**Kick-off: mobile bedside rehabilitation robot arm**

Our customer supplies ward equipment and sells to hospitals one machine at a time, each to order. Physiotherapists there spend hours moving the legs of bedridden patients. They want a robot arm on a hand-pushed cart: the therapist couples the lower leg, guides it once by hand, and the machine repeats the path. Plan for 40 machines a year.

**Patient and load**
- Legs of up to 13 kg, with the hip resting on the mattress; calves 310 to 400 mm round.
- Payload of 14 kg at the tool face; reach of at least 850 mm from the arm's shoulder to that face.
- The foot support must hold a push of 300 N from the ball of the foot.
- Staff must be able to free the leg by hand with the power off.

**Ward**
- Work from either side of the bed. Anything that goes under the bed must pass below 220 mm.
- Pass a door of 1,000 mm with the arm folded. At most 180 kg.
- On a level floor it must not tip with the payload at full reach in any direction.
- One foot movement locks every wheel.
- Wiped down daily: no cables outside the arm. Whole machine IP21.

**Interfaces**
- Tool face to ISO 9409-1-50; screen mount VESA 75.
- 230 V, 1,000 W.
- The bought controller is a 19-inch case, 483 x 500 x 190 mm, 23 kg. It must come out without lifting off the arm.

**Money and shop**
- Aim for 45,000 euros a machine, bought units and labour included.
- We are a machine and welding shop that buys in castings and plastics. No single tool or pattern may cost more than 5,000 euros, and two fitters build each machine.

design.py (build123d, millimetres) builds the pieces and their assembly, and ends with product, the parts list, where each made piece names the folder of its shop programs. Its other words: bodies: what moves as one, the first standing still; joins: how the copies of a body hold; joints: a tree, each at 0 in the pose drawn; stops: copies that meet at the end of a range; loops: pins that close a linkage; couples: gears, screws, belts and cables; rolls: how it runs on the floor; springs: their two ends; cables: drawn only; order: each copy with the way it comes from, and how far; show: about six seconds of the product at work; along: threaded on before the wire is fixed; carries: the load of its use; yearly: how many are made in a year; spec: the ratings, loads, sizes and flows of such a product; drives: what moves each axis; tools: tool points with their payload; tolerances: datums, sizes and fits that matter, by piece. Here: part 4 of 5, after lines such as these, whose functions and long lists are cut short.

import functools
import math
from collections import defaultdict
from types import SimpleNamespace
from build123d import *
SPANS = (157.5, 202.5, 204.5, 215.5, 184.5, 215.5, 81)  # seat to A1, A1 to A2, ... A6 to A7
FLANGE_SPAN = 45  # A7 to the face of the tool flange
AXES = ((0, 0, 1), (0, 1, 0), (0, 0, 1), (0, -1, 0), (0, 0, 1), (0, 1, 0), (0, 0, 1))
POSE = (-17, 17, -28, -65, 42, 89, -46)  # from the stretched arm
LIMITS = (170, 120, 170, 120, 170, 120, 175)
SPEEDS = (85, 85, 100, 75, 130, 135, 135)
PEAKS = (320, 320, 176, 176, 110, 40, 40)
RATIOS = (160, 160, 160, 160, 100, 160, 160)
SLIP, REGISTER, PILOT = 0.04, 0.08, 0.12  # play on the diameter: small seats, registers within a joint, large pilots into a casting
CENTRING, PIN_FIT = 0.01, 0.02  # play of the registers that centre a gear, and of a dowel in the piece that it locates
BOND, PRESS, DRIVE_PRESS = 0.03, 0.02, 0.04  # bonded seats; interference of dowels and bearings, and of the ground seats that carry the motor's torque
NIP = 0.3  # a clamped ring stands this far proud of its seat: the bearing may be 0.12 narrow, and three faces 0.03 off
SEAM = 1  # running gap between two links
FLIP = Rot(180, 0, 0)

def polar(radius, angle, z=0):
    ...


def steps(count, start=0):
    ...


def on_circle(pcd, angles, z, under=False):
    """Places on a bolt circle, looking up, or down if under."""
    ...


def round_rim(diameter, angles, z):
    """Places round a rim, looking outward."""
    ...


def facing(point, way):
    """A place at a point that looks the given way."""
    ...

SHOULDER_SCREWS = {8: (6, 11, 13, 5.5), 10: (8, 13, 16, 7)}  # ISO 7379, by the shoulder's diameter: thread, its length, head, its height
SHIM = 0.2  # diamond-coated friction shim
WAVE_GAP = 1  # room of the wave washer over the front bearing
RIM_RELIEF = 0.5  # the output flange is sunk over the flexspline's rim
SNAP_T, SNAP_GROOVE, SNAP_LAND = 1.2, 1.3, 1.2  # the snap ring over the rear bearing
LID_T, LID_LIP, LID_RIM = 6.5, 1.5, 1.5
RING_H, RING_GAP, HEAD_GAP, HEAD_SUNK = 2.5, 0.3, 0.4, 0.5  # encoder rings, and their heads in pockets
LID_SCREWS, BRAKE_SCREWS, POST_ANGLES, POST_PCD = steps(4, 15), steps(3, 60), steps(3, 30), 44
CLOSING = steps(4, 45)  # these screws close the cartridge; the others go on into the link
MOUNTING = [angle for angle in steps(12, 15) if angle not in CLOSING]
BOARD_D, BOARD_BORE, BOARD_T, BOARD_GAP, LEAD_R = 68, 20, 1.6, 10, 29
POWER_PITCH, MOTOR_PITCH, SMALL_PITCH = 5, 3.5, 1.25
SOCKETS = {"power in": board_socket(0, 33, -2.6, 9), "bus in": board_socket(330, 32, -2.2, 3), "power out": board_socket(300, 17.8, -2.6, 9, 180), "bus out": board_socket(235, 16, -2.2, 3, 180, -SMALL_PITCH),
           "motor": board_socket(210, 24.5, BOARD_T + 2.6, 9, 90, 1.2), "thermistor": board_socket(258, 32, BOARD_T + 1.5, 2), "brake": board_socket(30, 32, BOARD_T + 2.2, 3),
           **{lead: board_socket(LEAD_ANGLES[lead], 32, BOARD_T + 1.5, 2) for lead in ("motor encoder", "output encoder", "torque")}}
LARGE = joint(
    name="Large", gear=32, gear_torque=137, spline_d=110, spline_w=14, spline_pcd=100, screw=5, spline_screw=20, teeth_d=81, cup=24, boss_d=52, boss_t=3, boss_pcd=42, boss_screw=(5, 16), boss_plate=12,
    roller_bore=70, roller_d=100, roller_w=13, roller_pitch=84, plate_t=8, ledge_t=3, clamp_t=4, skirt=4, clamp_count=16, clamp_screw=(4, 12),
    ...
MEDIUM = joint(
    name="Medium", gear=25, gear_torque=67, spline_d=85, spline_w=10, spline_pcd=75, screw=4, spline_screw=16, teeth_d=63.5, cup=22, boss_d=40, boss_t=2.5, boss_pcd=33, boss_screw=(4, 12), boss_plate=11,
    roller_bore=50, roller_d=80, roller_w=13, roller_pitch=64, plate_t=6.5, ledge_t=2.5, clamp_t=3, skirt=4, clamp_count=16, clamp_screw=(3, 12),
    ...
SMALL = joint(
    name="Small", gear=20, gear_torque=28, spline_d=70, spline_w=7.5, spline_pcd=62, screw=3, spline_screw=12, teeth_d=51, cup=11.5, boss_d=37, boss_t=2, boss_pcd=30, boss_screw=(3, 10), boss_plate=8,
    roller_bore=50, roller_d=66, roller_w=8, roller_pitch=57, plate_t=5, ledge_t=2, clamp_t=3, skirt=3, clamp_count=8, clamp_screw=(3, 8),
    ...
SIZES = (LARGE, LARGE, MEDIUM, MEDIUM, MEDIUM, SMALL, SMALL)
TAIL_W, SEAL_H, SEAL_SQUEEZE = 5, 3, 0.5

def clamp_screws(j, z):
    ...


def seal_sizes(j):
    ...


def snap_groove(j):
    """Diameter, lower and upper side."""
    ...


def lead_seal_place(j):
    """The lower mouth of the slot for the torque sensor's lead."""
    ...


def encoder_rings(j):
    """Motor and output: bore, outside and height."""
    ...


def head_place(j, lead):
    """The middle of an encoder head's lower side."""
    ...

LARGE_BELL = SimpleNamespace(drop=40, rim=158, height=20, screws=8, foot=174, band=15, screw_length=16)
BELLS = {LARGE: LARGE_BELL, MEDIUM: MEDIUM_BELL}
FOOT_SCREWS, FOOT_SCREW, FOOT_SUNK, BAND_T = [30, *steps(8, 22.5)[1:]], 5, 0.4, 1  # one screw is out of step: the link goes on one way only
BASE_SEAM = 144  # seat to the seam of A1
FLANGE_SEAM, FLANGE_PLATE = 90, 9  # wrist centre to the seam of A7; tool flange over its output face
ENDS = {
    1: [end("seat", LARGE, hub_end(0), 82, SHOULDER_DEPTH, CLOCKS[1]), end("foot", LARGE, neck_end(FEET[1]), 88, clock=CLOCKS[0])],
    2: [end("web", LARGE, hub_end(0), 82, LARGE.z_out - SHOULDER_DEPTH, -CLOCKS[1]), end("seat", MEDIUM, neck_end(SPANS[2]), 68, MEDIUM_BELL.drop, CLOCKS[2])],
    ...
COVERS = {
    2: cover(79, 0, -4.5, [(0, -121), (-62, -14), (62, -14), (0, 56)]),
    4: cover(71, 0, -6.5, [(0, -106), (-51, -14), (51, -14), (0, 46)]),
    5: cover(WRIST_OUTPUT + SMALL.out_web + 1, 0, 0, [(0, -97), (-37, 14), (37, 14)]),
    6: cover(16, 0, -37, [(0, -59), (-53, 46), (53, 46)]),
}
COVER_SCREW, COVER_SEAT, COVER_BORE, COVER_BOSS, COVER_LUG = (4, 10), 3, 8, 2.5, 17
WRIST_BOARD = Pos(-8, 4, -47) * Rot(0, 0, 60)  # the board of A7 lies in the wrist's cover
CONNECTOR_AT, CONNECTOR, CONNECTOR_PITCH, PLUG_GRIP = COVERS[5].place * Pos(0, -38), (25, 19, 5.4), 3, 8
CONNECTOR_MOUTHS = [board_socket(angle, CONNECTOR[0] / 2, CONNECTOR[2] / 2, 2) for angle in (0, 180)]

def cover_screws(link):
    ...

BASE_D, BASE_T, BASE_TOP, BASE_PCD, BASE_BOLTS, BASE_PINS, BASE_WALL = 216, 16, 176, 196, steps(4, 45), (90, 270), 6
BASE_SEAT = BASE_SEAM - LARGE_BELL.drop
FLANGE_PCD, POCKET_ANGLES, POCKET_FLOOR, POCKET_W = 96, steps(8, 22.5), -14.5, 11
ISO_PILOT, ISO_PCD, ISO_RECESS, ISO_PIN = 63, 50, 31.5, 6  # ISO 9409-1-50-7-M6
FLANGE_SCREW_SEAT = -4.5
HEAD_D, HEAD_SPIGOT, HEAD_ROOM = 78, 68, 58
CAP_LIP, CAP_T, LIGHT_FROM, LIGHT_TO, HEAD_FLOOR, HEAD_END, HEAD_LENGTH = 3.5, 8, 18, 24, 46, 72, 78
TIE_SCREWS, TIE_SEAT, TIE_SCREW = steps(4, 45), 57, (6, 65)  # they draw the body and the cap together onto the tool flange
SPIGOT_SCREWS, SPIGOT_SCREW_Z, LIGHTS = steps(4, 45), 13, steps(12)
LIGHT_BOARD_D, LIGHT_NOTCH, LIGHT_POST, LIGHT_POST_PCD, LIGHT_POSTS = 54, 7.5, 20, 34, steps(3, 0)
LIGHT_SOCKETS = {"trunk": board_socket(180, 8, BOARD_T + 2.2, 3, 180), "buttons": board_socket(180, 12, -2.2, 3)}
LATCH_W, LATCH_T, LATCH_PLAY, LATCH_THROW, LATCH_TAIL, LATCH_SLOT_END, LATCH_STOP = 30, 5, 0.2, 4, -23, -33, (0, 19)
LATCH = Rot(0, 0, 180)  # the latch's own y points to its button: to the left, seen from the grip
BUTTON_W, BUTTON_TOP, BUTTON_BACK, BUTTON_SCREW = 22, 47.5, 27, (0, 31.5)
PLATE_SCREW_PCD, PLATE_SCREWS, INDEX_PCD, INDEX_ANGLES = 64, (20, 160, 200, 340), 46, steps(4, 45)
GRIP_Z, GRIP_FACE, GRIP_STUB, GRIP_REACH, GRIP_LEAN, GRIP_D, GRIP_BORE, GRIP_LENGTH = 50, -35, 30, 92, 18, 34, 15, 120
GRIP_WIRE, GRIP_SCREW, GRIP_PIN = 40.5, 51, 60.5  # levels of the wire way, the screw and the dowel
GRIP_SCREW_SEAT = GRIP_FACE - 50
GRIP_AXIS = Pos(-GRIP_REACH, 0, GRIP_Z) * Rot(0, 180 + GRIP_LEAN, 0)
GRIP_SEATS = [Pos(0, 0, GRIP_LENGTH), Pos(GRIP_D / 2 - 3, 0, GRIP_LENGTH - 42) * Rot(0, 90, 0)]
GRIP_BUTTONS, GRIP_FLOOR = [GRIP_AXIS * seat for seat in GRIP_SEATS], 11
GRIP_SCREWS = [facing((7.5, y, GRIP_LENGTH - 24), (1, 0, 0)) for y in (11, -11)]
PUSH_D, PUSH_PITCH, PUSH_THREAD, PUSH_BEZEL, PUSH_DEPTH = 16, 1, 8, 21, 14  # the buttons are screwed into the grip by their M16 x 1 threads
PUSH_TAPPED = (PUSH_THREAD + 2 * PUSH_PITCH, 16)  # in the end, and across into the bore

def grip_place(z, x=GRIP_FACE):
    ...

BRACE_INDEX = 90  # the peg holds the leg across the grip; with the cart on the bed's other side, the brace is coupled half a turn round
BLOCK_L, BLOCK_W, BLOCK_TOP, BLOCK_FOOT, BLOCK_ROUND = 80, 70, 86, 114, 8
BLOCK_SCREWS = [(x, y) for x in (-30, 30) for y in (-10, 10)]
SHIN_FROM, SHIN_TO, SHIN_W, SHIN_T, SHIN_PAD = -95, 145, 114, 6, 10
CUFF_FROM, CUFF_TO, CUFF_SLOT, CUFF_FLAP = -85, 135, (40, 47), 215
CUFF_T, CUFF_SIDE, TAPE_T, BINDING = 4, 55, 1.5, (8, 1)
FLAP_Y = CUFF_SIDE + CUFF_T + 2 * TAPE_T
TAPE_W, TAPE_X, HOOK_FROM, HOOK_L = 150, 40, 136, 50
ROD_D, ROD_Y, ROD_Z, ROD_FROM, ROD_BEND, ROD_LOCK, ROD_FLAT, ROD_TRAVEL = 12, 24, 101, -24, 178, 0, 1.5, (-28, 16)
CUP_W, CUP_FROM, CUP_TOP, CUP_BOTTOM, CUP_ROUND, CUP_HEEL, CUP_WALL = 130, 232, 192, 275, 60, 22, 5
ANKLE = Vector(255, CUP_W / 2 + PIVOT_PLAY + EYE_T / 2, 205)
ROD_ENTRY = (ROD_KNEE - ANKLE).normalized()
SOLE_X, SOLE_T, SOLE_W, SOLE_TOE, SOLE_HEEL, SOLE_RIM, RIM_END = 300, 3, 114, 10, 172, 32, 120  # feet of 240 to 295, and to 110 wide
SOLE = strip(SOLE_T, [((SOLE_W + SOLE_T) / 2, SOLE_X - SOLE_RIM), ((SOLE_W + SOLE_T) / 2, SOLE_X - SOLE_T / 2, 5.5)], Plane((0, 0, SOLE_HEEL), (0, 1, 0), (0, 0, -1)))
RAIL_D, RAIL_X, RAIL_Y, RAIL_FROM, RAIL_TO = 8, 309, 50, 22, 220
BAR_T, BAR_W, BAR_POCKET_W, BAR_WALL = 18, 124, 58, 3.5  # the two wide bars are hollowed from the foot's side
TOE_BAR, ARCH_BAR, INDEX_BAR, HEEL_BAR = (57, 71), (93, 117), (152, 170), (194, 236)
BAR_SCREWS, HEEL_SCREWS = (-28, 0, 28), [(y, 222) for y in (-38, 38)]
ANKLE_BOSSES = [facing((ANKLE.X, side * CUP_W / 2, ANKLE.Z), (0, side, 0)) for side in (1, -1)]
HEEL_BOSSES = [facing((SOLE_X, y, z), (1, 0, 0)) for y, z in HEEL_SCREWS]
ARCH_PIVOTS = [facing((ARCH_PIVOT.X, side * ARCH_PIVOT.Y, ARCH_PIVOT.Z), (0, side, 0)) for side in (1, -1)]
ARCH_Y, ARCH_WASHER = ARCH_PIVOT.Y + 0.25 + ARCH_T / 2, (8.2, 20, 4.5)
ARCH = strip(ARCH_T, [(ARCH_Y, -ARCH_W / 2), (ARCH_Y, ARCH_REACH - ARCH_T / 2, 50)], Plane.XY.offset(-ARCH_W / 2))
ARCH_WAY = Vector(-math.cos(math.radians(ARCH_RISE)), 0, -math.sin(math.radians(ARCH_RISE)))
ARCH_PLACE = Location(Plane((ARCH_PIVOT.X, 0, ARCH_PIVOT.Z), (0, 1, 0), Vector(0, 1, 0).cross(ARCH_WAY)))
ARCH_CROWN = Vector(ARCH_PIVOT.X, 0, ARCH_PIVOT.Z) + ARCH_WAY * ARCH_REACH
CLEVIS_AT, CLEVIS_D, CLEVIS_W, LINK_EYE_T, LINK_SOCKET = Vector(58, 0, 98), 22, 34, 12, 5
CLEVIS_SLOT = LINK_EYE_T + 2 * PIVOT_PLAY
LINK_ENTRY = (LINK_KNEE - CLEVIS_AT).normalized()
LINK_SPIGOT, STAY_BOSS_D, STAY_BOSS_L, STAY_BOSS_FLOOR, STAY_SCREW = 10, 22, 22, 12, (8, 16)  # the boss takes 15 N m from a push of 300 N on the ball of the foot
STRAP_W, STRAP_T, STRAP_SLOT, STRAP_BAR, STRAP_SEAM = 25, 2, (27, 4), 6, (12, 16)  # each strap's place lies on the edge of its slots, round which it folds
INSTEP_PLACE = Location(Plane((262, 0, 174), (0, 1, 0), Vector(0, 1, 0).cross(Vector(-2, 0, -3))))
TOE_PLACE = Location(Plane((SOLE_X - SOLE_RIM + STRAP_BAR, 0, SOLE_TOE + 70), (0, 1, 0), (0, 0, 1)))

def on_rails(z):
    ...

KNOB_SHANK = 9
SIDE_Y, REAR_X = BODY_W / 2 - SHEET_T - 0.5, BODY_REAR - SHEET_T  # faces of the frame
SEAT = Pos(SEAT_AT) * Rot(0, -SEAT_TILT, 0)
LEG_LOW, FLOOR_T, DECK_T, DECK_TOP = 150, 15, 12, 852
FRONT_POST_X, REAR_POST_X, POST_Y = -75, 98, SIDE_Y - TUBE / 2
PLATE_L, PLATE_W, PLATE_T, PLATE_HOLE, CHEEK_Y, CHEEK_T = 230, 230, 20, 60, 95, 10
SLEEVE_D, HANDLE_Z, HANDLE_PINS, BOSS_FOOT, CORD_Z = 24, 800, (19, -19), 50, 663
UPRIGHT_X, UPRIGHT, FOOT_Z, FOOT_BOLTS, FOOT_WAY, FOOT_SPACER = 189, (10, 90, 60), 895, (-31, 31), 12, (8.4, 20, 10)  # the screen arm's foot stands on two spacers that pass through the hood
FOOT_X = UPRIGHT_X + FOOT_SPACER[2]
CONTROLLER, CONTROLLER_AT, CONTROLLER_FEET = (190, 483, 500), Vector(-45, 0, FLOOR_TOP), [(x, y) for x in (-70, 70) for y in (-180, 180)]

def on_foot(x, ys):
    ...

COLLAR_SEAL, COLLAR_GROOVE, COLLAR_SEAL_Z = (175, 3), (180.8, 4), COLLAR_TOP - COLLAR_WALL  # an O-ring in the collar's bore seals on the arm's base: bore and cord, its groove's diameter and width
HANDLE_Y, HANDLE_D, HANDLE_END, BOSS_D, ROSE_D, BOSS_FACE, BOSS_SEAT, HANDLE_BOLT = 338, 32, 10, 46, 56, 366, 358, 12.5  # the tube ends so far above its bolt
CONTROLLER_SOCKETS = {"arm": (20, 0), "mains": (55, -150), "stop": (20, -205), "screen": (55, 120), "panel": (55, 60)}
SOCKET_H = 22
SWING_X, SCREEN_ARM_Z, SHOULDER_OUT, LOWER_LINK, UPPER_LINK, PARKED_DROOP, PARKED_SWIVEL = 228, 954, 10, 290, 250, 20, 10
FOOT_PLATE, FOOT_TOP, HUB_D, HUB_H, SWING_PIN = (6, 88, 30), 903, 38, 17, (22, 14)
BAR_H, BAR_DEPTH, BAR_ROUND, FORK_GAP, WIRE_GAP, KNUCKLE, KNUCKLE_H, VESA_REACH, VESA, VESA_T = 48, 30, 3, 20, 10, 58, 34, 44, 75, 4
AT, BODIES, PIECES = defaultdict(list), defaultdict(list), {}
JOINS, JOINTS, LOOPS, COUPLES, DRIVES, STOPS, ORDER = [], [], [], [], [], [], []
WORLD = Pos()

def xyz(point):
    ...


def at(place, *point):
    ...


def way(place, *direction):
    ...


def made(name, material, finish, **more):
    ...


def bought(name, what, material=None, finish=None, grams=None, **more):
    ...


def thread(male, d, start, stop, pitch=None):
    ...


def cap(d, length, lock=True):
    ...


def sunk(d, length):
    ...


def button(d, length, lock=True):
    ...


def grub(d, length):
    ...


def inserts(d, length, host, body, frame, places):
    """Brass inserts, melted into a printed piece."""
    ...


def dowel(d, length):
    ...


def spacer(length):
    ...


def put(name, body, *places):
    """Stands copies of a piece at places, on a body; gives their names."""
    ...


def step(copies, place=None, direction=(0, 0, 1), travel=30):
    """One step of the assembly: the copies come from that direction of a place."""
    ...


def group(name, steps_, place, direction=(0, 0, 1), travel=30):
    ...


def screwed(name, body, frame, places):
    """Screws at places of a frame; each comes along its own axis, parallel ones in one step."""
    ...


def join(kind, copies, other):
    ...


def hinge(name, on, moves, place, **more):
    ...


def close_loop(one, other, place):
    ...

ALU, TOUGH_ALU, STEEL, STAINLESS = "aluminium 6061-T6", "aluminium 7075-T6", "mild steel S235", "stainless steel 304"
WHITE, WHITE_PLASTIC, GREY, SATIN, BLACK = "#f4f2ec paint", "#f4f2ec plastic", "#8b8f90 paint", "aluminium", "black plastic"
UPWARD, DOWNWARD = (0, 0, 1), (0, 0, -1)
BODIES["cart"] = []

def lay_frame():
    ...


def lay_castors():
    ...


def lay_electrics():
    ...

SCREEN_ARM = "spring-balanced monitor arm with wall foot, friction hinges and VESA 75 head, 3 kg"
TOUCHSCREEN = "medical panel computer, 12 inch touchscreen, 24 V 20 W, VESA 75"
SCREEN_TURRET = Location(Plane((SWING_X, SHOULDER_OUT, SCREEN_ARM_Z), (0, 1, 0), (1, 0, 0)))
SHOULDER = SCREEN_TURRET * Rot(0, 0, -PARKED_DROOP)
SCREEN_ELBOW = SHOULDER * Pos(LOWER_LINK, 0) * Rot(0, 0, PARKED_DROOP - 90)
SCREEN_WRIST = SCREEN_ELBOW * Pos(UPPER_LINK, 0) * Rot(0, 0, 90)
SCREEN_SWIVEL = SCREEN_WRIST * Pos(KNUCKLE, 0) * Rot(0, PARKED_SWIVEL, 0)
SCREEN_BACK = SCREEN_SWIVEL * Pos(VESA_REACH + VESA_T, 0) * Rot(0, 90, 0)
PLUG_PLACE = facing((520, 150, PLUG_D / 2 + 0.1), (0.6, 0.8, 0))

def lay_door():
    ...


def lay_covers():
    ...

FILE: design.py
def lay_screen():
    def arm_part(name, body, place, grams, **more):
        return put(bought(name, SCREEN_ARM, "aluminium A380", WHITE, grams, **more), body, place)

    parts = (arm_part("Screen foot", "cart", WORLD, 130) + arm_part("Screen turret", "screen turret", SCREEN_TURRET, 100)
             + arm_part("Screen lower link", "screen lower link", SHOULDER, 680) + arm_part("Screen upper link", "screen upper link", SCREEN_ELBOW, 560)
             + arm_part("Screen knuckle", "screen knuckle", SCREEN_WRIST, 100) + arm_part("Screen mount", "screen", SCREEN_SWIVEL, 120))
    holes = [(x * VESA / 2, y * VESA / 2) for x in (1, -1) for y in (1, -1)]
    screen = put(bought("Screen case", TOUCHSCREEN, ALU, "#d9dadb paint", 1400, threads=[thread(False, 4, (x, y, 0), (x, y, 8)) for x, y in holes]), "screen", SCREEN_BACK)
    gasket = put(bought("Screen gasket", TOUCHSCREEN, "rubber", "black rubber", 4), "screen", SCREEN_BACK)
    glass = put(bought("Screen glass", TOUCHSCREEN, "glass", "black glass", 265), "screen", SCREEN_BACK)
    join("glue", screen + glass, gasket)
    spacers = put(bought("Foot spacer", "steel spacer {} x {} x {}".format(*FOOT_SPACER), STEEL, "zinc steel"), "cart", *on_foot(UPRIGHT_X, FOOT_BOLTS))
    fitted = [step(parts), step(screen + gasket + glass, SCREEN_BACK)] + screwed(cap(4, 10), "screen", SCREEN_BACK, [Pos(x, y, -VESA_T) * FLIP for x, y in holes])
    ORDER.extend([step(spacers, WORLD, (1, 0, 0), 20)] + group("screen arm", fitted, WORLD, (1, 0, 0), 200) + screwed(cap(8, 25), "cart", WORLD, on_foot(FOOT_X + FOOT_PLATE[0], FOOT_BOLTS)))
    behind = {"screen swing": -90}  # the arm is unfolded behind the cart, and then swung to the side that the patient sees; its stops lie inside its hinges
    raised = {**behind, "screen lift": 70}
    hinge("screen swing", "cart", "screen turret", Pos(SWING_X, 0, FOOT_TOP), range=[-172, 0], holds_by=parts[:2])
    hinge("screen lift", "screen turret", "screen lower link", SHOULDER, range=[0, 95], holds_by=parts[1:3], after=behind)
    hinge("screen elbow", "screen lower link", "screen upper link", SCREEN_ELBOW, range=[-20, 70], holds_by=parts[2:4], after=raised)
    hinge("screen tilt", "screen upper link", "screen knuckle", SCREEN_WRIST, range=[-105, 0], holds_by=parts[3:5], after=raised)
    hinge("screen swivel", "screen knuckle", "screen", SCREEN_SWIVEL * Rot(-90, 0, 0), range=[-90 - PARKED_SWIVEL, 90 - PARKED_SWIVEL], holds_by=parts[4:6], after={**raised, "screen tilt": -90})


def lay_handle():
    places = [Location(Plane((REAR_POST_X, 0, HANDLE_Z), (0, 0, 1), (0, side, 0))) for side in (1, -1)]
    for k, place in enumerate(places, 1):
        rose, pins = put(made("Handle rose", STEEL, GREY), "cart", place), put(dowel(8, 16), "cart", *[place * Pos(rise, 0, SIDE_Y - 6) for rise in HANDLE_PINS])
        join("press", pins, rose)
        ORDER.extend(group(f"handle rose {k}", [step(rose), step(pins, place, DOWNWARD, 12)], place))
    tube, bosses, hook = put(made("Handle", STEEL, GREY), "cart", WORLD), put(made("Handle boss", STEEL, GREY), "cart", *places), put(made("Cord hook", STEEL, GREY), "cart", WORLD)
    join("weld", bosses, tube)  # TIG, a fillet of 3 all round, in a jig
    join("weld", hook, bosses[1:])
    ORDER.extend(group("handle", [step(tube), step(bosses, WORLD, DOWNWARD), step(hook, WORLD, (1, 0, 0))], WORLD, travel=320))
    ORDER.extend(screwed(cap(12, 90), "cart", WORLD, [place * Pos(0, 0, BOSS_SEAT) for place in places]))
    ORDER.append(step(put(bought("Mains plug", "European mains plug CEE 7/7, 16 A, on a cord 3 x 1.5 mm2", "PVC", BLACK, 60), "cart", PLUG_PLACE), WORLD))


# The arm
FRAMES = [SEAT * Rot(0, 0, 180)]
for span, axis, angle in zip(SPANS, AXES, POSE):
    FRAMES.append(FRAMES[-1] * Pos(0, 0, span) * Rot(*(angle * part for part in axis)))
LINK_PLACES = {1: FRAMES[1] * Pos(0, 0, SPANS[1]) * FLIP, 2: FRAMES[2], 3: FRAMES[3] * Pos(0, 0, SPANS[3]) * Rot(0, 180, 0), 4: FRAMES[4] * Rot(0, 0, 180), 5: FRAMES[5] * Pos(0, 0, SPANS[5]) * FLIP, 6: FRAMES[6]}
SEATS = {2: (1, 0), 3: (2, 1), 4: (3, 0), 5: (4, 1), 6: (6, 0), 7: (6, 1)}  # axis: the link and the end that hold its cartridge
MOUNTS = {1: FRAMES[0] * Pos(0, 0, BASE_SEAT)}
MOUNTS.update({axis: LINK_PLACES[link] * ENDS[link][k].mate * Pos(0, 0, -ENDS[link][k].depth) for axis, (link, k) in SEATS.items()})
TOOL = FRAMES[7] * Pos(0, 0, FLANGE_SPAN)
LINK_BODIES = ["cart"] + [f"link {k}" for k in range(1, 8)]
RATED = (216, 216, 108, 108, 85, 28, 28)  # the lesser of the gear's permitted mean torque and 0.7 of the motor's lasting torque times the ratio
WRIST_POST = 40


def sides_of(axis):
    """The bodies of a cartridge's housing and of its output, and the place of the output."""
    housing, output = (LINK_BODIES[axis - 1], LINK_BODIES[axis])[::-1 if axis == 6 else 1]
    return housing, output, MOUNTS[axis] * Rot(0, 0, POSE[axis - 1])


def board_place(axis):
    """The underside of an axis' drive board; its first socket looks along +x."""
    if axis == 7:
        return FRAMES[6] * WRIST_BOARD
    return MOUNTS[axis] * Pos(0, 0, SIZES[axis - 1].z_lid - (WRIST_POST if axis == 6 else BOARD_GAP) - BOARD_T)


BALL_SIZES = {**{j.tail: (j.tube_d, j.tail_d, TAIL_W) for j in SIZES}, **{j.ball: (j.shaft_d, j.ball_d, j.ball_w) for j in SIZES}}


def roller_sizes(j):
    return j.roller_bore, j.roller_d, j.roller_w


def wave_washer(j):
    return j.ball_d - 5, j.ball_d - 0.5, WAVE_GAP


def gap_seal(j):
    """Drawn at its free height: the next link presses its lip in."""
    return j.mouth - 3, j.mouth - BOND, SEAL_H + SEAL_SQUEEZE


def bearing(code, inner_body, outer_body, place):
    """Sealed on both sides: the bearings shut the gear's grease off from motor, brake and encoders."""
    return [put(bought(f"Bearing {code}-2RS {ring} ring", f"BEARING {code}"), body, place)[0] for ring, body in (("inner", inner_body), ("outer", outer_body))]


def drive_board(axis):
    return put(made("Drive board", "FR4", "green plastic"), sides_of(axis)[0], board_place(axis))


def cartridge(axis):
    """Builds one joint's drive on the bench, where its encoders are zeroed against its two dowels, and gives the steps that set it into its seat."""
    j, mount, name = SIZES[axis - 1], MOUNTS[axis], f"A{axis}"
    fixed, output, turned = sides_of(axis)
    rotor, grams = f"{name} rotor", j.grams
    gear = f"strain wave reducer, component set, size {j.gear}, ratio {RATIOS[axis - 1]}, {j.gear_torque} N m, {'short' if j is SMALL else 'standard'} cup, bored to order"
    motor = f"frameless torque motor {j.motor_d} x {j.stack}, bore {j.rotor_bore}, {j.motor_torque} N m, 48 V, with a thermistor in its winding"
    brake = f"spring-applied holding brake {j.brake_d} x {j.brake_h}, {j.brake_torque} N m, 48 V, held at half voltage, hollow-shaft type with a hexagon hub to order"
    roller = f"sealed crossed roller bearing {j.roller_bore} x {j.roller_d} x {j.roller_w}"
    ratio = "" if RATIOS[axis - 1] == 160 else f" {RATIOS[axis - 1]}"

    def part(piece, body, material=ALU, finish=SATIN):
        return put(made(f"{j.name} {piece}", material, finish), body, turned if body == output else mount)

    def unit(piece, body, what, weight, z=0, material="bearing steel 100Cr6", finish="steel", **more):
        return put(bought(f"{j.name} {piece}", what, material, finish, weight, **more), body, (turned if body == output else mount) * Pos(0, 0, z))

    def up(copies, travel=30):
        return step(copies, mount, travel=travel)

    def down(copies, travel=30):
        return step(copies, mount, DOWNWARD, travel)

    housing, sensor, lid = part("motor housing", fixed), part("torque sensor", fixed, TOUGH_ALU), part("rear cover", fixed)
    shaft, hub = (part(piece, rotor, "alloy steel 42CrMo4", "steel") for piece in ("input shaft", "rotor hub"))  # one steel, so that the fit holds when hot
    flange, tube = part("output flange", output, TOUGH_ALU), part("cable tube", output)
    liner = unit("cable liner", output, f"nylon tube {j.tube_bore} x {j.tube_bore - 2}, cut to length", None, material="PA12", finish="white plastic")
    stator = unit("stator", fixed, motor, grams["stack"], material=STEEL) + unit("windings", fixed, motor, grams["windings"], material="copper", finish="copper")
    magnets = unit("rotor", rotor, motor, grams["rotor"], material=STEEL, finish="nickel")
    flexspline, generator, spline = unit("flexspline" + ratio, fixed, gear, grams["flexspline"]), unit("wave generator" + ratio, rotor, gear, grams["generator"]), unit("circular spline" + ratio, output, gear, grams["spline"])
    foil = unit("gauge foil", fixed, f"potted strain gauge foil, two full bridges, size {j.gear}", 1, material="PET", finish="orange plastic")
    shim = unit("friction shim", fixed, f"diamond friction shim {j.boss_bore} x {j.boss_d} x {SHIM}", None, material="spring steel", finish="blackened steel")
    plate = part("flexspline plate", fixed, "steel C45", "steel")
    seal = unit("shaft seal", fixed, "shaft seal {} x {} x {}, NBR".format(*seal_sizes(j)), 1, j.z_plate + j.boss_plate - SEAL_H, "rubber NBR", "black rubber")
    washer = unit("wave washer", output, "wave spring washer {} x {}, free height 2".format(*wave_washer(j)), 1, j.z_front + j.ball_w, "spring steel")  # stuck in its pocket with grease
    brake_holes = [thread(False, 3, at(place, 0, 0, 0), at(place, 0, 0, 4.5)) for place in on_circle(j.brake_d - 8, BRAKE_SCREWS, j.z_brake)]
    coil, disc = unit("brake body", fixed, brake, grams["brake"], material=STEEL, finish="zinc steel", threads=brake_holes), unit("brake disc", rotor, brake, grams["disc"], material=STEEL, finish="blackened steel")
    hexagon = unit("brake hub", rotor, brake, grams["hub"], material=STEEL, finish="blackened steel")
    snap = unit("snap ring", fixed, f"flat snap ring for a bore of {j.ball_d}, {SNAP_T} thick", None, material="spring steel", finish="blackened steel", flexible=True)
    plug = put(made("Lead seal", "rubber NBR", "black rubber"), fixed, mount * lead_seal_place(j))
    seat_pin = put(dowel(*j.seat_pin), fixed, mount * Pos(j.mount_pcd / 2, 0, -j.seat_pin[1] / 2))
    out_pin = put(dowel(*j.out_pin), output, turned * on_circle(j.out_pcd, [j.pin_angle], j.z_pin)[0])
    motor_ring, output_ring = encoder_rings(j)
    fast = unit("motor encoder ring", rotor, f"magnetic encoder ring {j.tail_seat} x {motor_ring[1]}", 4, j.z_ring + RING_GAP, STEEL, "blackened steel")
    slow = unit("output encoder ring", output, f"magnetic encoder ring {j.tube_d} x {output_ring[1]}", 5, 0, STEEL, "blackened steel")
    heads = put(bought("Encoder head", "magnetic encoder read head, 20 bit, 3.3 V", "FR4", BLACK), fixed, mount * head_place(j, "motor encoder"), mount * head_place(j, "output encoder"))
    rear, front = bearing(j.ball, rotor, fixed, mount * Pos(0, 0, j.z_rear)), bearing(j.ball, rotor, output, mount * Pos(0, 0, j.z_front))
    tail = bearing(j.tail, output, fixed, mount * Pos(0, 0, j.z_lid))
    rings = unit("roller inner ring", output, roller, grams["inner"], j.z_roller) + unit("roller outer ring", fixed, roller, grams["outer"], j.z_roller)
    for kind, copies, other in (("glue", stator[:1], housing), ("glue", magnets, hub), ("glue", foil, sensor), ("glue", tube, flange), ("glue", liner, tube), ("glue", slow, tube), ("glue", fast, shaft),
                                ("glue", heads[:1], coil), ("glue", heads[1:], lid), ("press", generator + hub + hexagon + rear[:1] + front[:1], shaft), ("press", seal, plate),
                                ("press", rear[1:] + seat_pin + plug, housing), ("snap", snap, housing), ("press", out_pin, flange), ("press", tail[1:], lid), ("press", tail[:1], tube)):
        join(kind, copies, other)
    reach = j.z_top - j.z_lid + 10
    steps_ = [step(housing), down(seat_pin, 15), down(stator, 60), up(rear, 12), up(snap, 5)]
    steps_ += group(f"{name} sensor", [step(sensor), down(foil, 10), up(shim, 10), up(flexspline), up(plate)] + screwed(sunk(*j.boss_screw), fixed, mount, on_circle(j.boss_pcd, steps(8), j.web_low, under=True)) + [up(seal)], mount, travel=10)
    steps_ += [down(plug, reach)]
    # The front bearing is pressed on by its inner ring, and the output flange slips over it later; the rear one is backed at its inner ring while the shaft goes in
    steps_ += group(f"{name} shaft", [step(shaft), down(generator, reach), up(front, 15)], mount, travel=reach)
    steps_ += group(f"{name} magnets", [step(hub), up(magnets)], mount, DOWNWARD, 70) + [down(fast, 50), down(hexagon, 50)]
    steps_ += group(f"{name} output", [step(flange), up(out_pin, 15), down(tube, 20), up(liner, reach + 20), down(washer, reach), down(spline)]
                    + screwed(cap(j.screw, j.spline_screw), output, turned, on_circle(j.spline_pcd, steps(12), j.z_spline, under=True)), mount, travel=reach)
    steps_ += [up(part("gear housing", fixed), 70)] + screwed(cap(j.screw, j.mount_screws[0]), fixed, mount, on_circle(j.mount_pcd, CLOSING, j.z_head))
    steps_ += [up(rings), up(part("outer clamp ring", fixed, TOUGH_ALU), 25)] + screwed(cap(*j.clamp_screw), fixed, mount, clamp_screws(j, j.z_top + j.clamp_t - j.clamp_screw[0]))
    steps_ += group(f"{name} lid", [step(lid), up(coil + disc), up(heads[:1], 10), down(tail, 10), down(heads[1:], 10)]
                    + screwed(sunk(3, 10), fixed, mount, on_circle(j.brake_d - 8, BRAKE_SCREWS, j.z_lid, under=True)), mount, DOWNWARD, 40)
    steps_ += screwed(sunk(3, 6), fixed, mount, round_rim(j.tube_case, LID_SCREWS, j.z_lid + LID_T / 2)) + [down(slow, 10)]
    if axis < 6:
        steps_ += mount_board(axis, BOARD_GAP)
    low, high = (sign * LIMITS[axis - 1] - POSE[axis - 1] for sign in (-1, 1))
    JOINTS.append({"name": name, "type": "hinge", "on": LINK_BODIES[axis - 1], "moves": LINK_BODIES[axis], "at": at(mount, 0, 0, j.z_roller + j.roller_w / 2), "axis": way(FRAMES[axis], *AXES[axis - 1]), "range": [low, high]})
    hinge(rotor, fixed, rotor, mount * Pos(0, 0, j.z_rear + j.ball_w / 2))
    COUPLES.append({"follows": rotor, "drive": name, "ratio": RATIOS[axis - 1] + 1, "between": generator + (flexspline if axis == 6 else spline), "unit": True})
    DRIVES.append({"joint": name, "by": stator[:1] + magnets, "rated": RATED[axis - 1], "peak": PEAKS[axis - 1], "speed": SPEEDS[axis - 1], "brake": True})
    depth = LARGE_BELL.drop if axis == 1 else ENDS[SEATS[axis][0]][SEATS[axis][1]].depth
    lip = unit("gap seal", fixed, f"face lip seal {j.mouth - 3} x {j.mouth} x {SEAL_H + SEAL_SQUEEZE}, NBR", 3, depth + SEAM / 2 - SEAL_H, "rubber NBR", "grey rubber")
    join("glue", lip, ["Arm base-1" if axis == 1 else f"Link {SEATS[axis][0]}-1"])
    return (group(f"{name} drive", steps_, mount, travel=depth - j.z_lid + 30) + screwed(cap(j.screw, j.mount_screws[1]), fixed, mount, on_circle(j.mount_pcd, MOUNTING, j.z_head))
            + [up(lip, 70), up(part("inner clamp ring", output, TOUGH_ALU), 20)])


def mount_board(axis, post):
    j, mount, fixed = SIZES[axis - 1], MOUNTS[axis], sides_of(axis)[0]
    posts = put(spacer(post), fixed, *[mount * place for place in on_circle(POST_PCD, POST_ANGLES, j.z_lid, under=True)])
    return [step(posts, mount, DOWNWARD, 10), step(drive_board(axis), mount, DOWNWARD, 30)] + screwed(cap(3, 6), fixed, board_place(axis), on_circle(POST_PCD, POST_ANGLES, 0, under=True))


def output_screws(axis, seat=None):
    j, (_, output, turned) = SIZES[axis - 1], sides_of(axis)
    return screwed(cap(*j.out_screw), output, turned, on_circle(j.out_pcd, j.out_angles, j.z_out + (seat or j.out_web)))


def link_casting(link):
    return put(made(f"Link {link}", "aluminium A356", WHITE), LINK_BODIES[link], LINK_PLACES[link])


def close_cover(link):
    body, place = LINK_BODIES[link], LINK_PLACES[link]
    shell = put(made(f"Link {link} cover", "PA12", WHITE), body, place)
    if link == 6:
        board = [step(shell), step(drive_board(7), board_place(7), travel=15)] + screwed(bought("Tapping screw 2.9x9.5", "TAPPING 2.9x9.5"), body, board_place(7), on_circle(POST_PCD, POST_ANGLES, BOARD_T))
        steps_ = group("wrist cover", board, place * COVERS[link].place, travel=80)
    else:
        steps_ = [step(shell, place * COVERS[link].place)]
    return steps_ + screwed(cap(*COVER_SCREW), body, place, [spot * Pos(0, 0, COVER_SEAT) for spot in cover_screws(link)])

def lay_arm():
    """The arm is built and calibrated on a stand, and lowered through the hood's opening as one unit, with the collar round its base. Its four screws go in from below, through the service door."""
    base = put(made("Arm base", "aluminium A356", WHITE), "cart", SEAT)
    collar = put(made("Collar", "PA12", WHITE), "cart", SEAT)
    join("glue", collar, ["Hood-1"])  # silicone, which also keeps drips out
    seal = put(bought("Collar seal", "ORING {}x{}".format(*COLLAR_SEAL), "rubber EPDM", "black rubber"), "cart", SEAT * Pos(0, 0, COLLAR_SEAL_Z))
    arm = [step(base)] + group("collar", [step(collar), step(seal, SEAT, travel=10)], SEAT, travel=BASE_SEAM)
    for axis in range(1, 6):
        j, body, mount = SIZES[axis - 1], LINK_BODIES[axis], MOUNTS[axis]
        arm += cartridge(axis)
        if axis % 2:
            b, foot = BELLS[j], LINK_PLACES[axis] * ENDS[axis][1].place
            arm += [step(put(made(f"{j.name} link bell", ALU, SATIN), body, sides_of(axis)[2]), mount, travel=60)] + output_screws(axis)
            casting, band = link_casting(axis), put(made(f"{j.name} band", "ABS", "#8f9294 plastic", flexible=True), body, foot * FLIP * Rot(0, 0, -90))
            arm += [step(casting, mount, travel=70)] + screwed(sunk(FOOT_SCREW, b.screw_length), body, sides_of(axis)[2], round_rim(b.foot - 2 * FOOT_SUNK, FOOT_SCREWS, b.drop + b.screws))
            arm += [{"put": band, "in_place": "wound"}]
            join("glue", band, casting)
        else:
            arm += [step(link_casting(axis), mount, travel=80)] + output_screws(axis) + close_cover(axis)
    wrist = [step(link_casting(6))] + cartridge(6) + cartridge(7) + mount_board(6, WRIST_POST) + close_cover(6)
    pair, place = f"wire-to-wire connector pair, 6 crimped poles in a row, pitch {CONNECTOR_PITCH}, latched and keyed, 8.5 A", LINK_PLACES[5] * CONNECTOR_AT
    socket, plug = (put(bought(name, pair, "PA6", BLACK, 2), LINK_BODIES[5], place) for name in ("Wrist socket", "Wrist plug"))
    join("glue", socket, ["Link 5-1"])  # foam tape
    arm += group("wrist", wrist, MOUNTS[6], DOWNWARD, 45) + output_screws(6) + [step(socket + plug, place)] + close_cover(5)
    ORDER.extend(group("arm", arm, SEAT, travel=BASE_SEAM))
    ORDER.extend(screwed(cap(10, 35), "cart", SEAT, on_circle(BASE_PCD, BASE_BOLTS, -PLATE_T, under=True)))


# The head and the brace
LEG_BRACE = TOOL * Rot(0, 0, BRACE_INDEX)
LIGHT_BOARD = TOOL * Pos(0, 0, HEAD_FLOOR - LIGHT_POST) * FLIP
LATCH_SPRING_PLACE = TOOL * LATCH * facing((0, LATCH_SLOT_END, HEAD_END - LATCH_T / 2), (0, 1, 0))


def tool_part(name, body="link 7", material=ALU, finish=SATIN, *places):
    return put(made(name, material, finish), body, *[TOOL * place for place in places or [WORLD]])


def brace_part(name, body, material=ALU, finish=SATIN, *places):
    return put(made(name, material, finish), body, *[LEG_BRACE * place for place in places or [WORLD]])


def lay_head():
    body = LINK_BODIES[7]
    hub, pin = tool_part("Tool flange"), put(dowel(ISO_PIN, 12), body, TOOL * Pos(ISO_PCD / 2, 0, -6))
    join("press", pin, hub)
    flange = [step(hub), step(pin, TOOL), step(tool_part("Flange ring", body, STAINLESS, "chrome"), TOOL, DOWNWARD)] + screwed(cap(3, 18), body, TOOL, on_circle(FLANGE_PCD, POCKET_ANGLES, POCKET_FLOOR))
    ORDER.extend(group("tool flange", flange, TOOL, travel=40) + output_screws(7, FLANGE_PLATE + FLANGE_SCREW_SEAT))
    ORDER.append(step(tool_part("Head cap"), TOOL))
    head, stop = tool_part("Head body"), put(dowel(3, 10), body, TOOL * LATCH * Pos(*LATCH_STOP, HEAD_END - LATCH_T - 5.3))
    slide, key = tool_part("Latch slide", "latch", STAINLESS, "stainless steel", LATCH), tool_part("Latch button", "latch", "PA12", BLACK, LATCH)
    spring, band = put(made("Latch spring", "spring steel", "steel"), body, LATCH_SPRING_PLACE), tool_part("Light band", body, "acrylic", "#8fe04a clear")
    latch = [step(key)] + inserts(3, 6, key, "latch", TOOL * LATCH, [Pos(*BUTTON_SCREW, HEAD_END - LATCH_T)]) + [step(slide, TOOL)]
    steps_ = [step(head), step(stop, TOOL)]
    posts = put(spacer(LIGHT_POST), body, *[TOOL * place for place in on_circle(LIGHT_POST_PCD, LIGHT_POSTS, HEAD_FLOOR, under=True)])
    steps_ += [step(posts, TOOL, DOWNWARD, 45), step(put(made("Light board", "FR4", "green plastic"), body, LIGHT_BOARD), LIGHT_BOARD)]
    steps_ += screwed(cap(3, 6), body, LIGHT_BOARD, on_circle(LIGHT_POST_PCD, LIGHT_POSTS, BOARD_T)) + [step(band, TOOL, DOWNWARD)]
    join("glue", band, head)  # clear silicone
    grip_pin, stub = put(dowel(4, 12), body, TOOL * grip_place(GRIP_PIN) * Pos(0, 0, -6)), TOOL * grip_place(GRIP_Z)
    join("press", stop + grip_pin, head)
    push = bought("Grip button", f"sealed push button M{PUSH_D} x {PUSH_PITCH}, momentary, raised, with a two-pole plug, 24 V 3 A", ALU, BLACK, 9, threads=[thread(True, PUSH_D, (0, 0, 0), (0, 0, -PUSH_THREAD), PUSH_PITCH)])
    handle, buttons = tool_part("Grip", body, ALU, "#b9bcbd paint", GRIP_AXIS), put(push, body, *[TOOL * place for place in GRIP_BUTTONS])
    stem = tool_part("Grip stem", body, ALU, "#b9bcbd paint", Location(Plane((GRIP_FACE, 0, GRIP_Z), (0, 0, 1), (-1, 0, 0))))
    join("weld", stem, handle)  # TIG
    PIECES["Grip"]["threads"] = [thread(False, PUSH_D, at(seat, 0, 0, 0), at(seat, 0, 0, -depth), PUSH_PITCH) for seat, depth in zip(GRIP_SEATS, PUSH_TAPPED)]
    grip = [step(handle), step(stem, stub, DOWNWARD)] + [step([copy], TOOL * place, travel=20) for copy, place in zip(buttons, GRIP_BUTTONS)] + screwed(cap(3, 6), body, TOOL * GRIP_AXIS, GRIP_SCREWS)
    steps_ += [step(grip_pin, stub)] + group("grip", grip, stub) + screwed(cap(6, 60), body, TOOL, [grip_place(GRIP_SCREW, GRIP_SCREW_SEAT)])
    ORDER.extend(group("head", steps_, TOOL, travel=20) + screwed(sunk(3, 10), body, TOOL, round_rim(HEAD_D - 0.6, SPIGOT_SCREWS, SPIGOT_SCREW_Z)))
    ORDER.extend(screwed(cap(*TIE_SCREW), body, TOOL, on_circle(ISO_PCD, TIE_SCREWS, TIE_SEAT)) + group("latch", latch + screwed(sunk(3, 12), "latch", TOOL * LATCH, [Pos(*BUTTON_SCREW, HEAD_END - 0.2)]), TOOL))
    ORDER.extend([step(spring, TOOL, travel=10), step(tool_part("Head plate"), TOOL)] + screwed(sunk(4, 12), body, TOOL, on_circle(PLATE_SCREW_PCD, PLATE_SCREWS, HEAD_LENGTH - 0.2)))
    JOINTS.append({"name": "latch", "type": "slide", "on": body, "moves": "latch", "at": at(TOOL, 0, 0, HEAD_END - LATCH_T / 2), "axis": way(TOOL * LATCH, 0, -1, 0), "range": [0, LATCH_THROW]})
    STOPS.extend({"joint": "latch", "at": end_, "between": slide + stop} for end_ in JOINTS[-1]["range"])


def lay_brace():
    body, forward, aside = "brace", (1, 0, 0), (0, 1, 0)

    def part(name, material=ALU, finish=SATIN, *places):
        return brace_part(name, body, material, finish, *places)

    def screws(name, places):
        return screwed(name, body, LEG_BRACE, places)

    def pivots(d, length, on, places):
        m, reach = SHOULDER_SCREWS[d][:2]
        name = bought(f"Shoulder screw {d}x{length}, thread lock", f"shoulder screw {d} x {length}, M{m}, ISO 7379, 12.9", "alloy steel 12.9", "blackened steel", threads=[thread(True, m, (0, 0, 0), (0, 0, -reach))])
        return [step(put(name, on, LEG_BRACE * place), LEG_BRACE * place, travel=length + reach + 2) for place in places]

    def strap(name, on, place, host):
        copy = put(bought(name, f"self-gripping hook-and-loop strap {STRAP_W} x {STRAP_T}, cut to length", "fabric", "black fabric"), on, LEG_BRACE * place)
        join("tie", copy, host)  # each end is wound round the bar of its slot and closed on the strap itself
        return {"put": copy, "in_place": "threaded"}

    def eye_place(centre, entry, side=1):
        return Location(Plane(centre, entry, (0, side, 0)))

    block, pin, shin = part("Brace block"), part("Coupling pin", "stainless steel 420", "stainless steel"), part("Shin plate")
    peg, pad, cuff = put(dowel(6, 20), body, LEG_BRACE * on_circle(INDEX_PCD, INDEX_ANGLES, BLOCK_TOP + 7 - 20)[0]), part("Shin pad", "foam", "black foam"), part("Cuff", "fabric", "black fabric")
    bindings = part("Flap binding", "fabric", "black fabric", *[Pos(0, side * (FLAP_Y + (CUFF_T + BINDING[1]) / 2)) for side in (1, -1)])
    loops, hooks = (put(bought(f"{kind} tape", f"sew-on {kind.lower()} tape {TAPE_W} wide, cut to length", "fabric", "black fabric"), body, *places)
                    for kind, places in (("Loop", [LEG_BRACE]), ("Hook", [LEG_BRACE * Pos(TAPE_X, side * (FLAP_Y - (CUFF_T + TAPE_T) / 2), HOOK_FROM) for side in (1, -1)])))
    join("press", peg, block)
    join("glue", pad, shin)
    join("sew", bindings + loops + hooks, cuff)  # the hooks to the flaps, the loops to the sling
    steps_ = [step(block), step(peg, LEG_BRACE, DOWNWARD), step(part("Coupling disc"), LEG_BRACE, DOWNWARD), step(pin, LEG_BRACE, DOWNWARD)] + screws(cap(8, 20), [Pos(0, 0, BLOCK_FOOT - 11)])
    steps_ += [step(part("Clevis"), LEG_BRACE, forward)] + screws(sunk(5, 16), [facing((CLEVIS_AT.X - CLEVIS_D / 2 - 1, 0, CLEVIS_AT.Z), forward)])
    steps_ += [step(shin, LEG_BRACE)] + screws(sunk(5, 12), [Pos(x, y, BLOCK_FOOT + SHIN_T) for x, y in BLOCK_SCREWS]) + [step(pad, LEG_BRACE)]
    steps_ += [{"group": "cuff", "steps": [step(cuff), step(loops, LEG_BRACE, forward, CUFF_TO - CUFF_FROM), step(hooks, LEG_BRACE, forward, CUFF_TO - CUFF_FROM), step(bindings, LEG_BRACE, travel=60)]}, {"put": ["@cuff"], "in_place": "threaded"}]
    link, eye = brace_part("Top link", "stay", STAINLESS, "chrome"), brace_part("Link eye", "stay", STAINLESS, "stainless steel", eye_place(CLEVIS_AT, LINK_ENTRY))
    boss = brace_part("Stay boss", "stay", STAINLESS, "chrome", facing(ARCH_CROWN, ARCH_WAY))
    join("weld", eye + boss, link)  # TIG
    stay = [step(link), step(eye, LEG_BRACE, tuple(-LINK_ENTRY), 15), step(boss, LEG_BRACE, tuple(-ARCH_WAY), 15), step(brace_part("Arch", "stay", "aluminium 5052-H32", SATIN, ARCH_PLACE), LEG_BRACE, tuple(-ARCH_WAY))]
    steps_ += group("stay", stay + screwed(button(*STAY_SCREW), "stay", LEG_BRACE, [facing(ARCH_CROWN - ARCH_WAY * ARCH.t, -ARCH_WAY)]), LEG_BRACE, DOWNWARD, 25)
    steps_ += pivots(8, 16, body, [facing(CLEVIS_AT - Vector(0, CLEVIS_SLOT / 2), aside)])
    # The ankle's angle is set by sliding the side rods in the block, while the stay keeps the ball of the foot where it is
    for hand, side in (("left", 1), ("right", -1)):
        bar = brace_part(f"{hand.title()} side rod", f"{hand} rod", STAINLESS, "chrome")
        eye = brace_part("Rod eye", f"{hand} rod", STAINLESS, "stainless steel", eye_place((ANKLE.X, side * ANKLE.Y, ANKLE.Z), ROD_ENTRY, side))
        join("weld", eye, bar)  # TIG
        lock = screws(grub(6, 6), [facing((ROD_LOCK, side * (ROD_Y + ROD_D / 2 - ROD_FLAT + 6), ROD_Z), (0, side, 0))])
        steps_ += group(f"{hand} rod", [step(bar), step(eye, LEG_BRACE, tuple(-ROD_ENTRY), 15)], LEG_BRACE, forward, BLOCK_L) + lock
        JOINTS.append({"name": f"{hand} rod", "type": "slide", "on": body, "moves": f"{hand} rod", "at": at(LEG_BRACE, ROD_LOCK, side * ROD_Y, ROD_Z), "axis": way(LEG_BRACE, *forward), "range": list(ROD_TRAVEL), "holds_by": lock[0]["put"] + bar})
        STOPS.extend({"joint": f"{hand} rod", "at": end_, "between": bar + lock[0]["put"]} for end_ in ROD_TRAVEL)
    heel, rails, cup = brace_part("Heel bar", "foot"), brace_part("Foot rail", "foot", STAINLESS, "chrome", *on_rails(0)), brace_part("Heel cup", "foot", "PA12", "#b9bcbd paint")
    sole, bars = brace_part("Sole plate", "sole", "aluminium 5052-H32"), brace_part("Toe bar", "sole") + brace_part("Clamp bar", "sole")
    join("glue", rails, heel)  # retaining compound
    slider = [step(sole), step(bars, LEG_BRACE, forward)] + screwed(sunk(4, 12), "sole", LEG_BRACE, [facing((SOLE_X - SOLE.t, y, sum(bar) / 2), (-1, 0, 0)) for y in BAR_SCREWS for bar in (TOE_BAR, INDEX_BAR)])
    slider += [step(brace_part("Arch bar", "foot"), LEG_BRACE, forward, 60)]
    foot = [step(cup)] + inserts(8, 12, cup, "foot", LEG_BRACE, ANKLE_BOSSES) + inserts(5, 10, cup, "foot", LEG_BRACE, HEEL_BOSSES)
    cushion = brace_part("Heel pad", "foot", "foam", "black foam")
    join("glue", cushion, cup)
    foot += [step(cushion, LEG_BRACE, (-1, 0, 0), 60), step(heel, LEG_BRACE, forward), step(rails, LEG_BRACE, DOWNWARD)] + screwed(cap(5, 25), "foot", LEG_BRACE, [facing((SOLE_X + BAR_T - 3, y, z), forward) for y, z in HEEL_SCREWS])
    foot += group("sole", slider, LEG_BRACE, DOWNWARD, RAIL_TO)
    on_rail = [facing((RAIL_X + RAIL_D / 2, y, sum(INDEX_BAR) / 2), forward) for y in (RAIL_Y, -RAIL_Y)]
    knob = bought("Clamping knob", f"slotted knurled thumb screw M5 x {KNOB_SHANK}", STAINLESS, "chrome", 26, threads=[thread(True, 5, (0, 0, KNOB_SHANK), (0, 0, 0))])
    knobs = put(knob, "sole", *[LEG_BRACE * place for place in on_rail])
    foot += [step(knobs, LEG_BRACE, forward)] + screwed(cap(5, 6, lock=False), "foot", LEG_BRACE, [facing((RAIL_X + RAIL_D / 2 + 6, y, sum(ARCH_BAR) / 2), forward) for y in (RAIL_Y, -RAIL_Y)])
    steps_ += group("foot support", foot, LEG_BRACE, forward, 130) + pivots(10, 16, "foot", ANKLE_BOSSES)
    washer = bought("Pivot washer", "nylon spacer {} x {} x {}".format(*ARCH_WASHER), "PA6", "grey plastic")
    steps_ += [step(put(washer, "foot", LEG_BRACE * place * Pos(0, 0, 10 - ARCH_WASHER[2])), LEG_BRACE * place, travel=10) for place in ARCH_PIVOTS] + pivots(8, 10, "foot", ARCH_PIVOTS)
    steps_ += [strap("Instep strap", "foot", INSTEP_PLACE, cup), strap("Toe strap", "sole", TOE_PLACE, sole)]
    pressed = xyz(Vector(way(TOOL * LATCH, 0, -1, 0)) * LATCH_THROW)
    ORDER.extend([{"group": "brace", "steps": steps_}, {**step(["@brace"], LEG_BRACE, travel=35), "aside": {copy: pressed for copy in BODIES["latch"]}}])
    JOINTS.append({"name": "coupling", "type": "turn-slide", "on": LINK_BODIES[7], "moves": body, "at": at(TOOL, 0, 0, HEAD_END), "axis": way(TOOL, 0, 0, 1), "range": {"slide": [0, 35], "turn": [-180, 0]}, "comes_out": True,
                   "after": {"latch": LATCH_THROW, "coupling.slide": 8}, "holds_by": ["Latch slide-1"] + pin})
    hinge("ankle", "left rod", "foot", LEG_BRACE * ANKLE_BOSSES[0])
    hinge("stay", body, "stay", LEG_BRACE * facing(CLEVIS_AT, aside))
    close_loop("right rod", "foot", LEG_BRACE * ANKLE_BOSSES[1])
    close_loop("stay", "foot", LEG_BRACE * ARCH_PIVOTS[0])
    JOINTS.append({"name": "foot length", "type": "slide", "on": "foot", "moves": "sole", "at": at(LEG_BRACE, RAIL_X, RAIL_Y, INDEX_BAR[0]), "axis": way(LEG_BRACE, 0, 0, -1),
                   "range": [SOLE_HEEL - CUP_TOP, INDEX_BAR[0] - ARCH_BAR[1]], "holds_by": knobs[:1] + rails[:1]})
    STOPS.extend({"joint": "foot length", "at": end_, "between": pair} for end_, pair in zip(JOINTS[-1]["range"], (sole + cup, [bars[1], "Arch bar-1"])))


lay_frame()
lay_castors()
lay_covers()
lay_handle()
lay_electrics()
lay_arm()
lay_door()
lay_screen()
lay_head()
lay_brace()

# ---------------------------------------------------------------- Close tolerances
TOLERANCES, RUNOUT = {}, 0.025  # the seats that centre a gear's three parts on one another are finished to one another in soft jaws
LEVEL = 0.03  # plus or minus, on each face that sets the output bearing's nip (0.09 to 0.39), the gap at the flexspline's rim or the wave washer's room


def hold_close(j, piece, face, seats, levels):
    """The face on which a piece seats and its other close faces are (diameter, z); a round seat is (diameter, z, fit)."""
    rounds = [{"at": [d / 2, 0, z], "size": fit, **({"position": RUNOUT} if k else {})} for k, (d, z, fit) in enumerate(seats)]
    TOLERANCES[f"{j.name} {piece}"] = {"general": "ISO 2768-mK", "datums": [[face[0] / 2, 0, face[1]]] + [seat["at"] for seat in rounds[:1]],
                                       "features": rounds + [{"at": [d / 2, 0, round(z, 3)], "place": LEVEL} for d, z in levels]}


for j in (LARGE, MEDIUM, SMALL):
    spigot, rim, skirt = j.register - CENTRING, j.register + 2, j.z_top - j.skirt
    hold_close(j, "motor housing", (rim, j.flange_t), [(spigot, j.flange_t + 0.6, "js6"), (j.ball_d - PRESS, j.z_rear + 2, "H6")], [(j.ball_d - 1.5, j.z_rear), (j.ball_d + 0.6, snap_groove(j)[2])])
    hold_close(j, "torque sensor", (rim, j.z_gear), [(j.register, j.z_gear - 1, "H6"), (j.register, j.flange_t + 1, "H6"), (j.boss_bore, j.web_high - 1, "H6")], [(rim, j.flange_t), (j.boss_d + 1, j.web_high)])
    hold_close(j, "flexspline plate", (j.boss_bore + 2, j.z_plate), [(j.boss_bore - CENTRING, j.web_high, "js6")], [])
    hold_close(j, "gear housing", (rim, j.z_gear), [(spigot, j.z_gear - 0.6, "js6"), (j.roller_d, j.z_roller + 2, "H6")], [(j.roller_d - 2, j.z_roller), (j.roller_d + 3, skirt - NIP)])
    hold_close(j, "outer clamp ring", (j.roller_d - 2, j.z_top), [(j.roller_d + REGISTER, j.z_top - 1, "JS9")], [(j.roller_d + 3, skirt)])
    hold_close(j, "output flange", (j.roller_bore + 2, j.z_roller), [(j.roller_bore, j.z_roller + 3, "h6"), (j.spline_d, j.z_flange - 1, "H6"), (j.ball_d, j.z_front + 2, "H6")],
               [(j.spigot + 2, j.z_top - NIP), (j.teeth_d + 4, j.z_flange), (j.teeth_d, j.z_flange + RIM_RELIEF), (j.ball_d - 2, j.z_front + j.ball_w + WAVE_GAP)])
    hold_close(j, "inner clamp ring", (j.roller_bore + 2, j.z_top), [(j.spigot, j.z_top + 2, "H8")], [(j.roller_bore + 2, j.z_out)])
    hold_close(j, "input shaft", (j.shaft_d + 0.7, j.z_snap), [(j.shaft_d, j.z_rear + 2, "js5"), (j.shaft_d, j.z_front + 2, "js5")], [(j.shaft_d + 1.4, j.z_front)])

CABLES = []
POWER_D, WRIST_POWER_D, HEAD_POWER_D, BUS_D, LEAD_D = 2.1, 1.6, 1, 2, 1  # PTFE wires of 1.5, 0.75 and 0.15 mm2; the four cores of bus and stop lines; the small leads
WIDEST_BEND = 45


def run(body, place, *stations):
    """Stations of a cable, each a point and its direction in a place's frame."""
    return [[body, at(place, *point), way(place, *direction)] for point, direction in stations]


def back(stations):
    return [[body, point, [-value for value in direction]] for body, point, direction in reversed(stations)]


def cable(d, finish, *runs):
    CABLES.append({"d": d, "finish": finish, "through": [station for stations in runs for station in stations]})


def corners(body, place, *points):
    return [(body, (place * Pos(point)).position) for point in points]


def rounded(d, colour, *runs):
    """A cable along corners, each rounded as widely as its legs allow."""
    bodies, points = zip(*[corner for some in runs for corner in some])
    legs = [b - a for a, b in zip(points, points[1:])]
    halves = [0, *(math.tan(math.radians(a.get_angle(b)) / 2) for a, b in zip(legs, legs[1:])), 0]
    room = [leg.length / max(a + b, 1e-6) for leg, a, b in zip(legs, halves, halves[1:])]
    stations = [(bodies[0], points[0], legs[0])]
    for k in range(1, len(legs)):
        before, after, radius = legs[k - 1].normalized(), legs[k].normalized(), min(room[k - 1], room[k], WIDEST_BEND)
        middle = [(points[k] + (after - before).normalized() * radius * (math.hypot(1, halves[k]) - 1), before + after)] if halves[k] > 0.5 else []
        stations += [(bodies[k], *station) for station in ((points[k] - before * radius * halves[k], before), *middle, (points[k] + after * radius * halves[k], after))]
    stations.append((bodies[-1], points[-1], legs[-1]))
    cable(d, f"{colour} rubber", [[body, xyz(point), xyz(direction.normalized())] for k, (body, point, direction) in enumerate(stations) if not k or (point - stations[k - 1][1]).length > 0.05])


def beside(shared, aside):
    """The corners of a wire that keeps its place in a bundle."""
    ways = [(b - a).normalized() for (_, a), (_, b) in zip(shared, shared[1:])]
    own = []
    for (body, point), before, after in zip(shared, ways[:1] + ways, ways + ways[-1:]):
        aside -= before * (aside.dot(before + after) / before.dot(before + after))
        own.append((body, point + aside))
    return own


def plugged(body, place, socket, aside, bend):
    """Out of a socket, through its plug, and on to the first corner."""
    return corners(body, place * socket.place, *[(x, aside, 0) for x in (0, socket.plug, socket.plug + bend)])


def trunk_end(axis, side):
    seats = ("power", -POWER_PITCH / 2, 7), ("power", POWER_PITCH / 2, 7), ("bus", -SMALL_PITCH, 14) if side == "out" else ("bus", 0, 8)
    return [plugged(sides_of(axis)[0], board_place(axis), SOCKETS[f"{kind} {side}"], aside, bend) for kind, aside, bend in seats]


def trunk(d, place, starts, shared, stops):
    """Plus, minus and the bus lead lie loose side by side, so that each takes the twist by itself."""
    for colour, size, angle, start, stop in zip(("red", "black", "violet"), (d, d, BUS_D), (0, 240, 120), starts, stops):
        rounded(size, colour, start, beside(shared, (place * Pos(polar(0.32 * (d + BUS_D), angle))).position - place.position), stop[::-1])


def through_tube(axis):
    j, (housing, output, _) = SIZES[axis - 1], sides_of(axis)
    return corners(housing, MOUNTS[axis], (0, 0, j.z_lid + (16 if axis < 6 else -4))) + corners(output, MOUNTS[axis], (0, 0, j.z_out + 2))


def coil(body, place, radius, low, high, quarters, growth=0):
    """From a joint's axis out to a loose coil round it, which opens and closes as the joint turns."""
    spots = [Vector(0, 0), Vector(0, -radius)] + [polar((radius + growth * k) * math.sqrt(2), 90 * k - 45) for k in range(quarters)]
    return corners(body, place, *[spot + Vector(0, 0, low + (high - low) * max(k - 1, 0) / quarters) for k, spot in enumerate(spots)])


def lay_trunk():
    """48 V, the bus and the two stop lines, from board to board. Each length is threaded through its cartridge on the bench, and gets its far plugs there.
    The coils are long enough to plug the next cartridge in while it is held outside its seat.
    The lengths through A5 and A6 meet at a connector: its halves pass the bores of link 5, and are joined under that link's cover once the wrist is on."""
    # The sleeves, and the ties that hold the wires to a board's post at each plug, are left out
    foot, hub = FLIP * Rot(0, 0, 180), Rot(-90, 0, 0)
    coils = {1: (foot, 38, -151, -140, 5), 2: (hub, 36, 86, 94, 5), 3: (foot, 30, -147, -139, 5), 4: (hub, 30, 76, 84, 5), 5: (foot, 32, -147, -140, 5)}
    onward = {1: [(-30, 88, 112)], 2: [(0, 80, 96)], 3: [(-20, 74, 104)], 4: [(0, 72, 80)], 5: [(-16, 70, 104), (4, 80, 82), (24, 92, 68), (26, 102, 58)]}
    gather = {1: (68, -24, -8), 2: (76, -12, -3), 3: (60, -12, -16), 4: (72, -12, -3), 5: (58, -12, -14)}
    socket = CONTROLLER_AT + Vector(*CONTROLLER_SOCKETS["arm"], CONTROLLER[2] + SOCKET_H)
    shared = corners("cart", WORLD, socket, (socket.X, socket.Y, DECK_TOP + 10)) + corners("cart", FRAMES[0], (0, 0, -60)) + coil("cart", FRAMES[0], 52, 9, 20, 4)
    trunk(POWER_D, WORLD, [[]] * 3, shared + corners("cart", board_place(1), (20, -62, -14), gather[1]), trunk_end(1, "in"))
    for axis, (place, *sizes) in coils.items():
        body, link = LINK_BODIES[axis], LINK_PLACES[axis]
        shared = through_tube(axis) + coil(body, link * place, *sizes) + corners(body, link, *onward[axis])
        if axis < 5:
            trunk(POWER_D, board_place(axis), trunk_end(axis, "out"), shared + corners(body, board_place(axis + 1), gather[axis + 1]), trunk_end(axis + 1, "in"))
        else:
            inlet, outlet = ([plugged(body, link * CONNECTOR_AT, mouth, side * pole * CONNECTOR_PITCH, 11) for pole in (-2.5, -1.5, 1)] for mouth, side in zip(CONNECTOR_MOUTHS, (1, -1)))
            trunk(WRIST_POWER_D, board_place(axis), trunk_end(axis, "out"), shared, inlet)
            trunk(WRIST_POWER_D, board_place(6), trunk_end(6, "out"), through_tube(6) + coil(body, link * hub * Rot(0, 0, 180), 15, 105.2, 105.2, 5, 2), outlet)
    trunk(WRIST_POWER_D, FRAMES[6], trunk_end(6, "in"), corners("link 6", FRAMES[6], (48, 18, -8), (48, 8, -22), (36, 36, -30)), trunk_end(7, "in"))
    shared = corners("link 6", FRAMES[6], (-8, 4, -36), (-46, 4, -20), (-48, 2, 20), (0, 0, 20)) + through_tube(7) + coil("link 7", TOOL, 16, 10.5, 18, 9)
    fused = [plugged("link 6", board_place(7), SOCKETS["bus out"], pole * SMALL_PITCH, bend) for pole, bend in ((2.5, 9), (1.5, 11), (0, 14))]  # the head's thin wires start behind the drive board's 0.5 A fuse
    trunk(HEAD_POWER_D, board_place(7), fused, shared, [plugged("link 7", LIGHT_BOARD, LIGHT_SOCKETS["trunk"], pole * SMALL_PITCH, 7) for pole in (-1.5, -0.5, 1)])


# The leads of A7 pass beside the posts of A6, with slack to take the wrist's cover off
WRIST_WAYS = {"motor": [(36, -16, -30), (40, -8, 16)], "thermistor": [(38, -4, -24), (38, -2, 18)], "torque": [(36, 4, -22), (35, 4, 12)], "motor encoder": [(40, 8, -20), (38, 10, 25)],
              "output encoder": [(41, 12, -26), (40, 16, 27), (14, 28, 28)], "brake": [(-42, 26, -24), (-38, 18, 22)]}
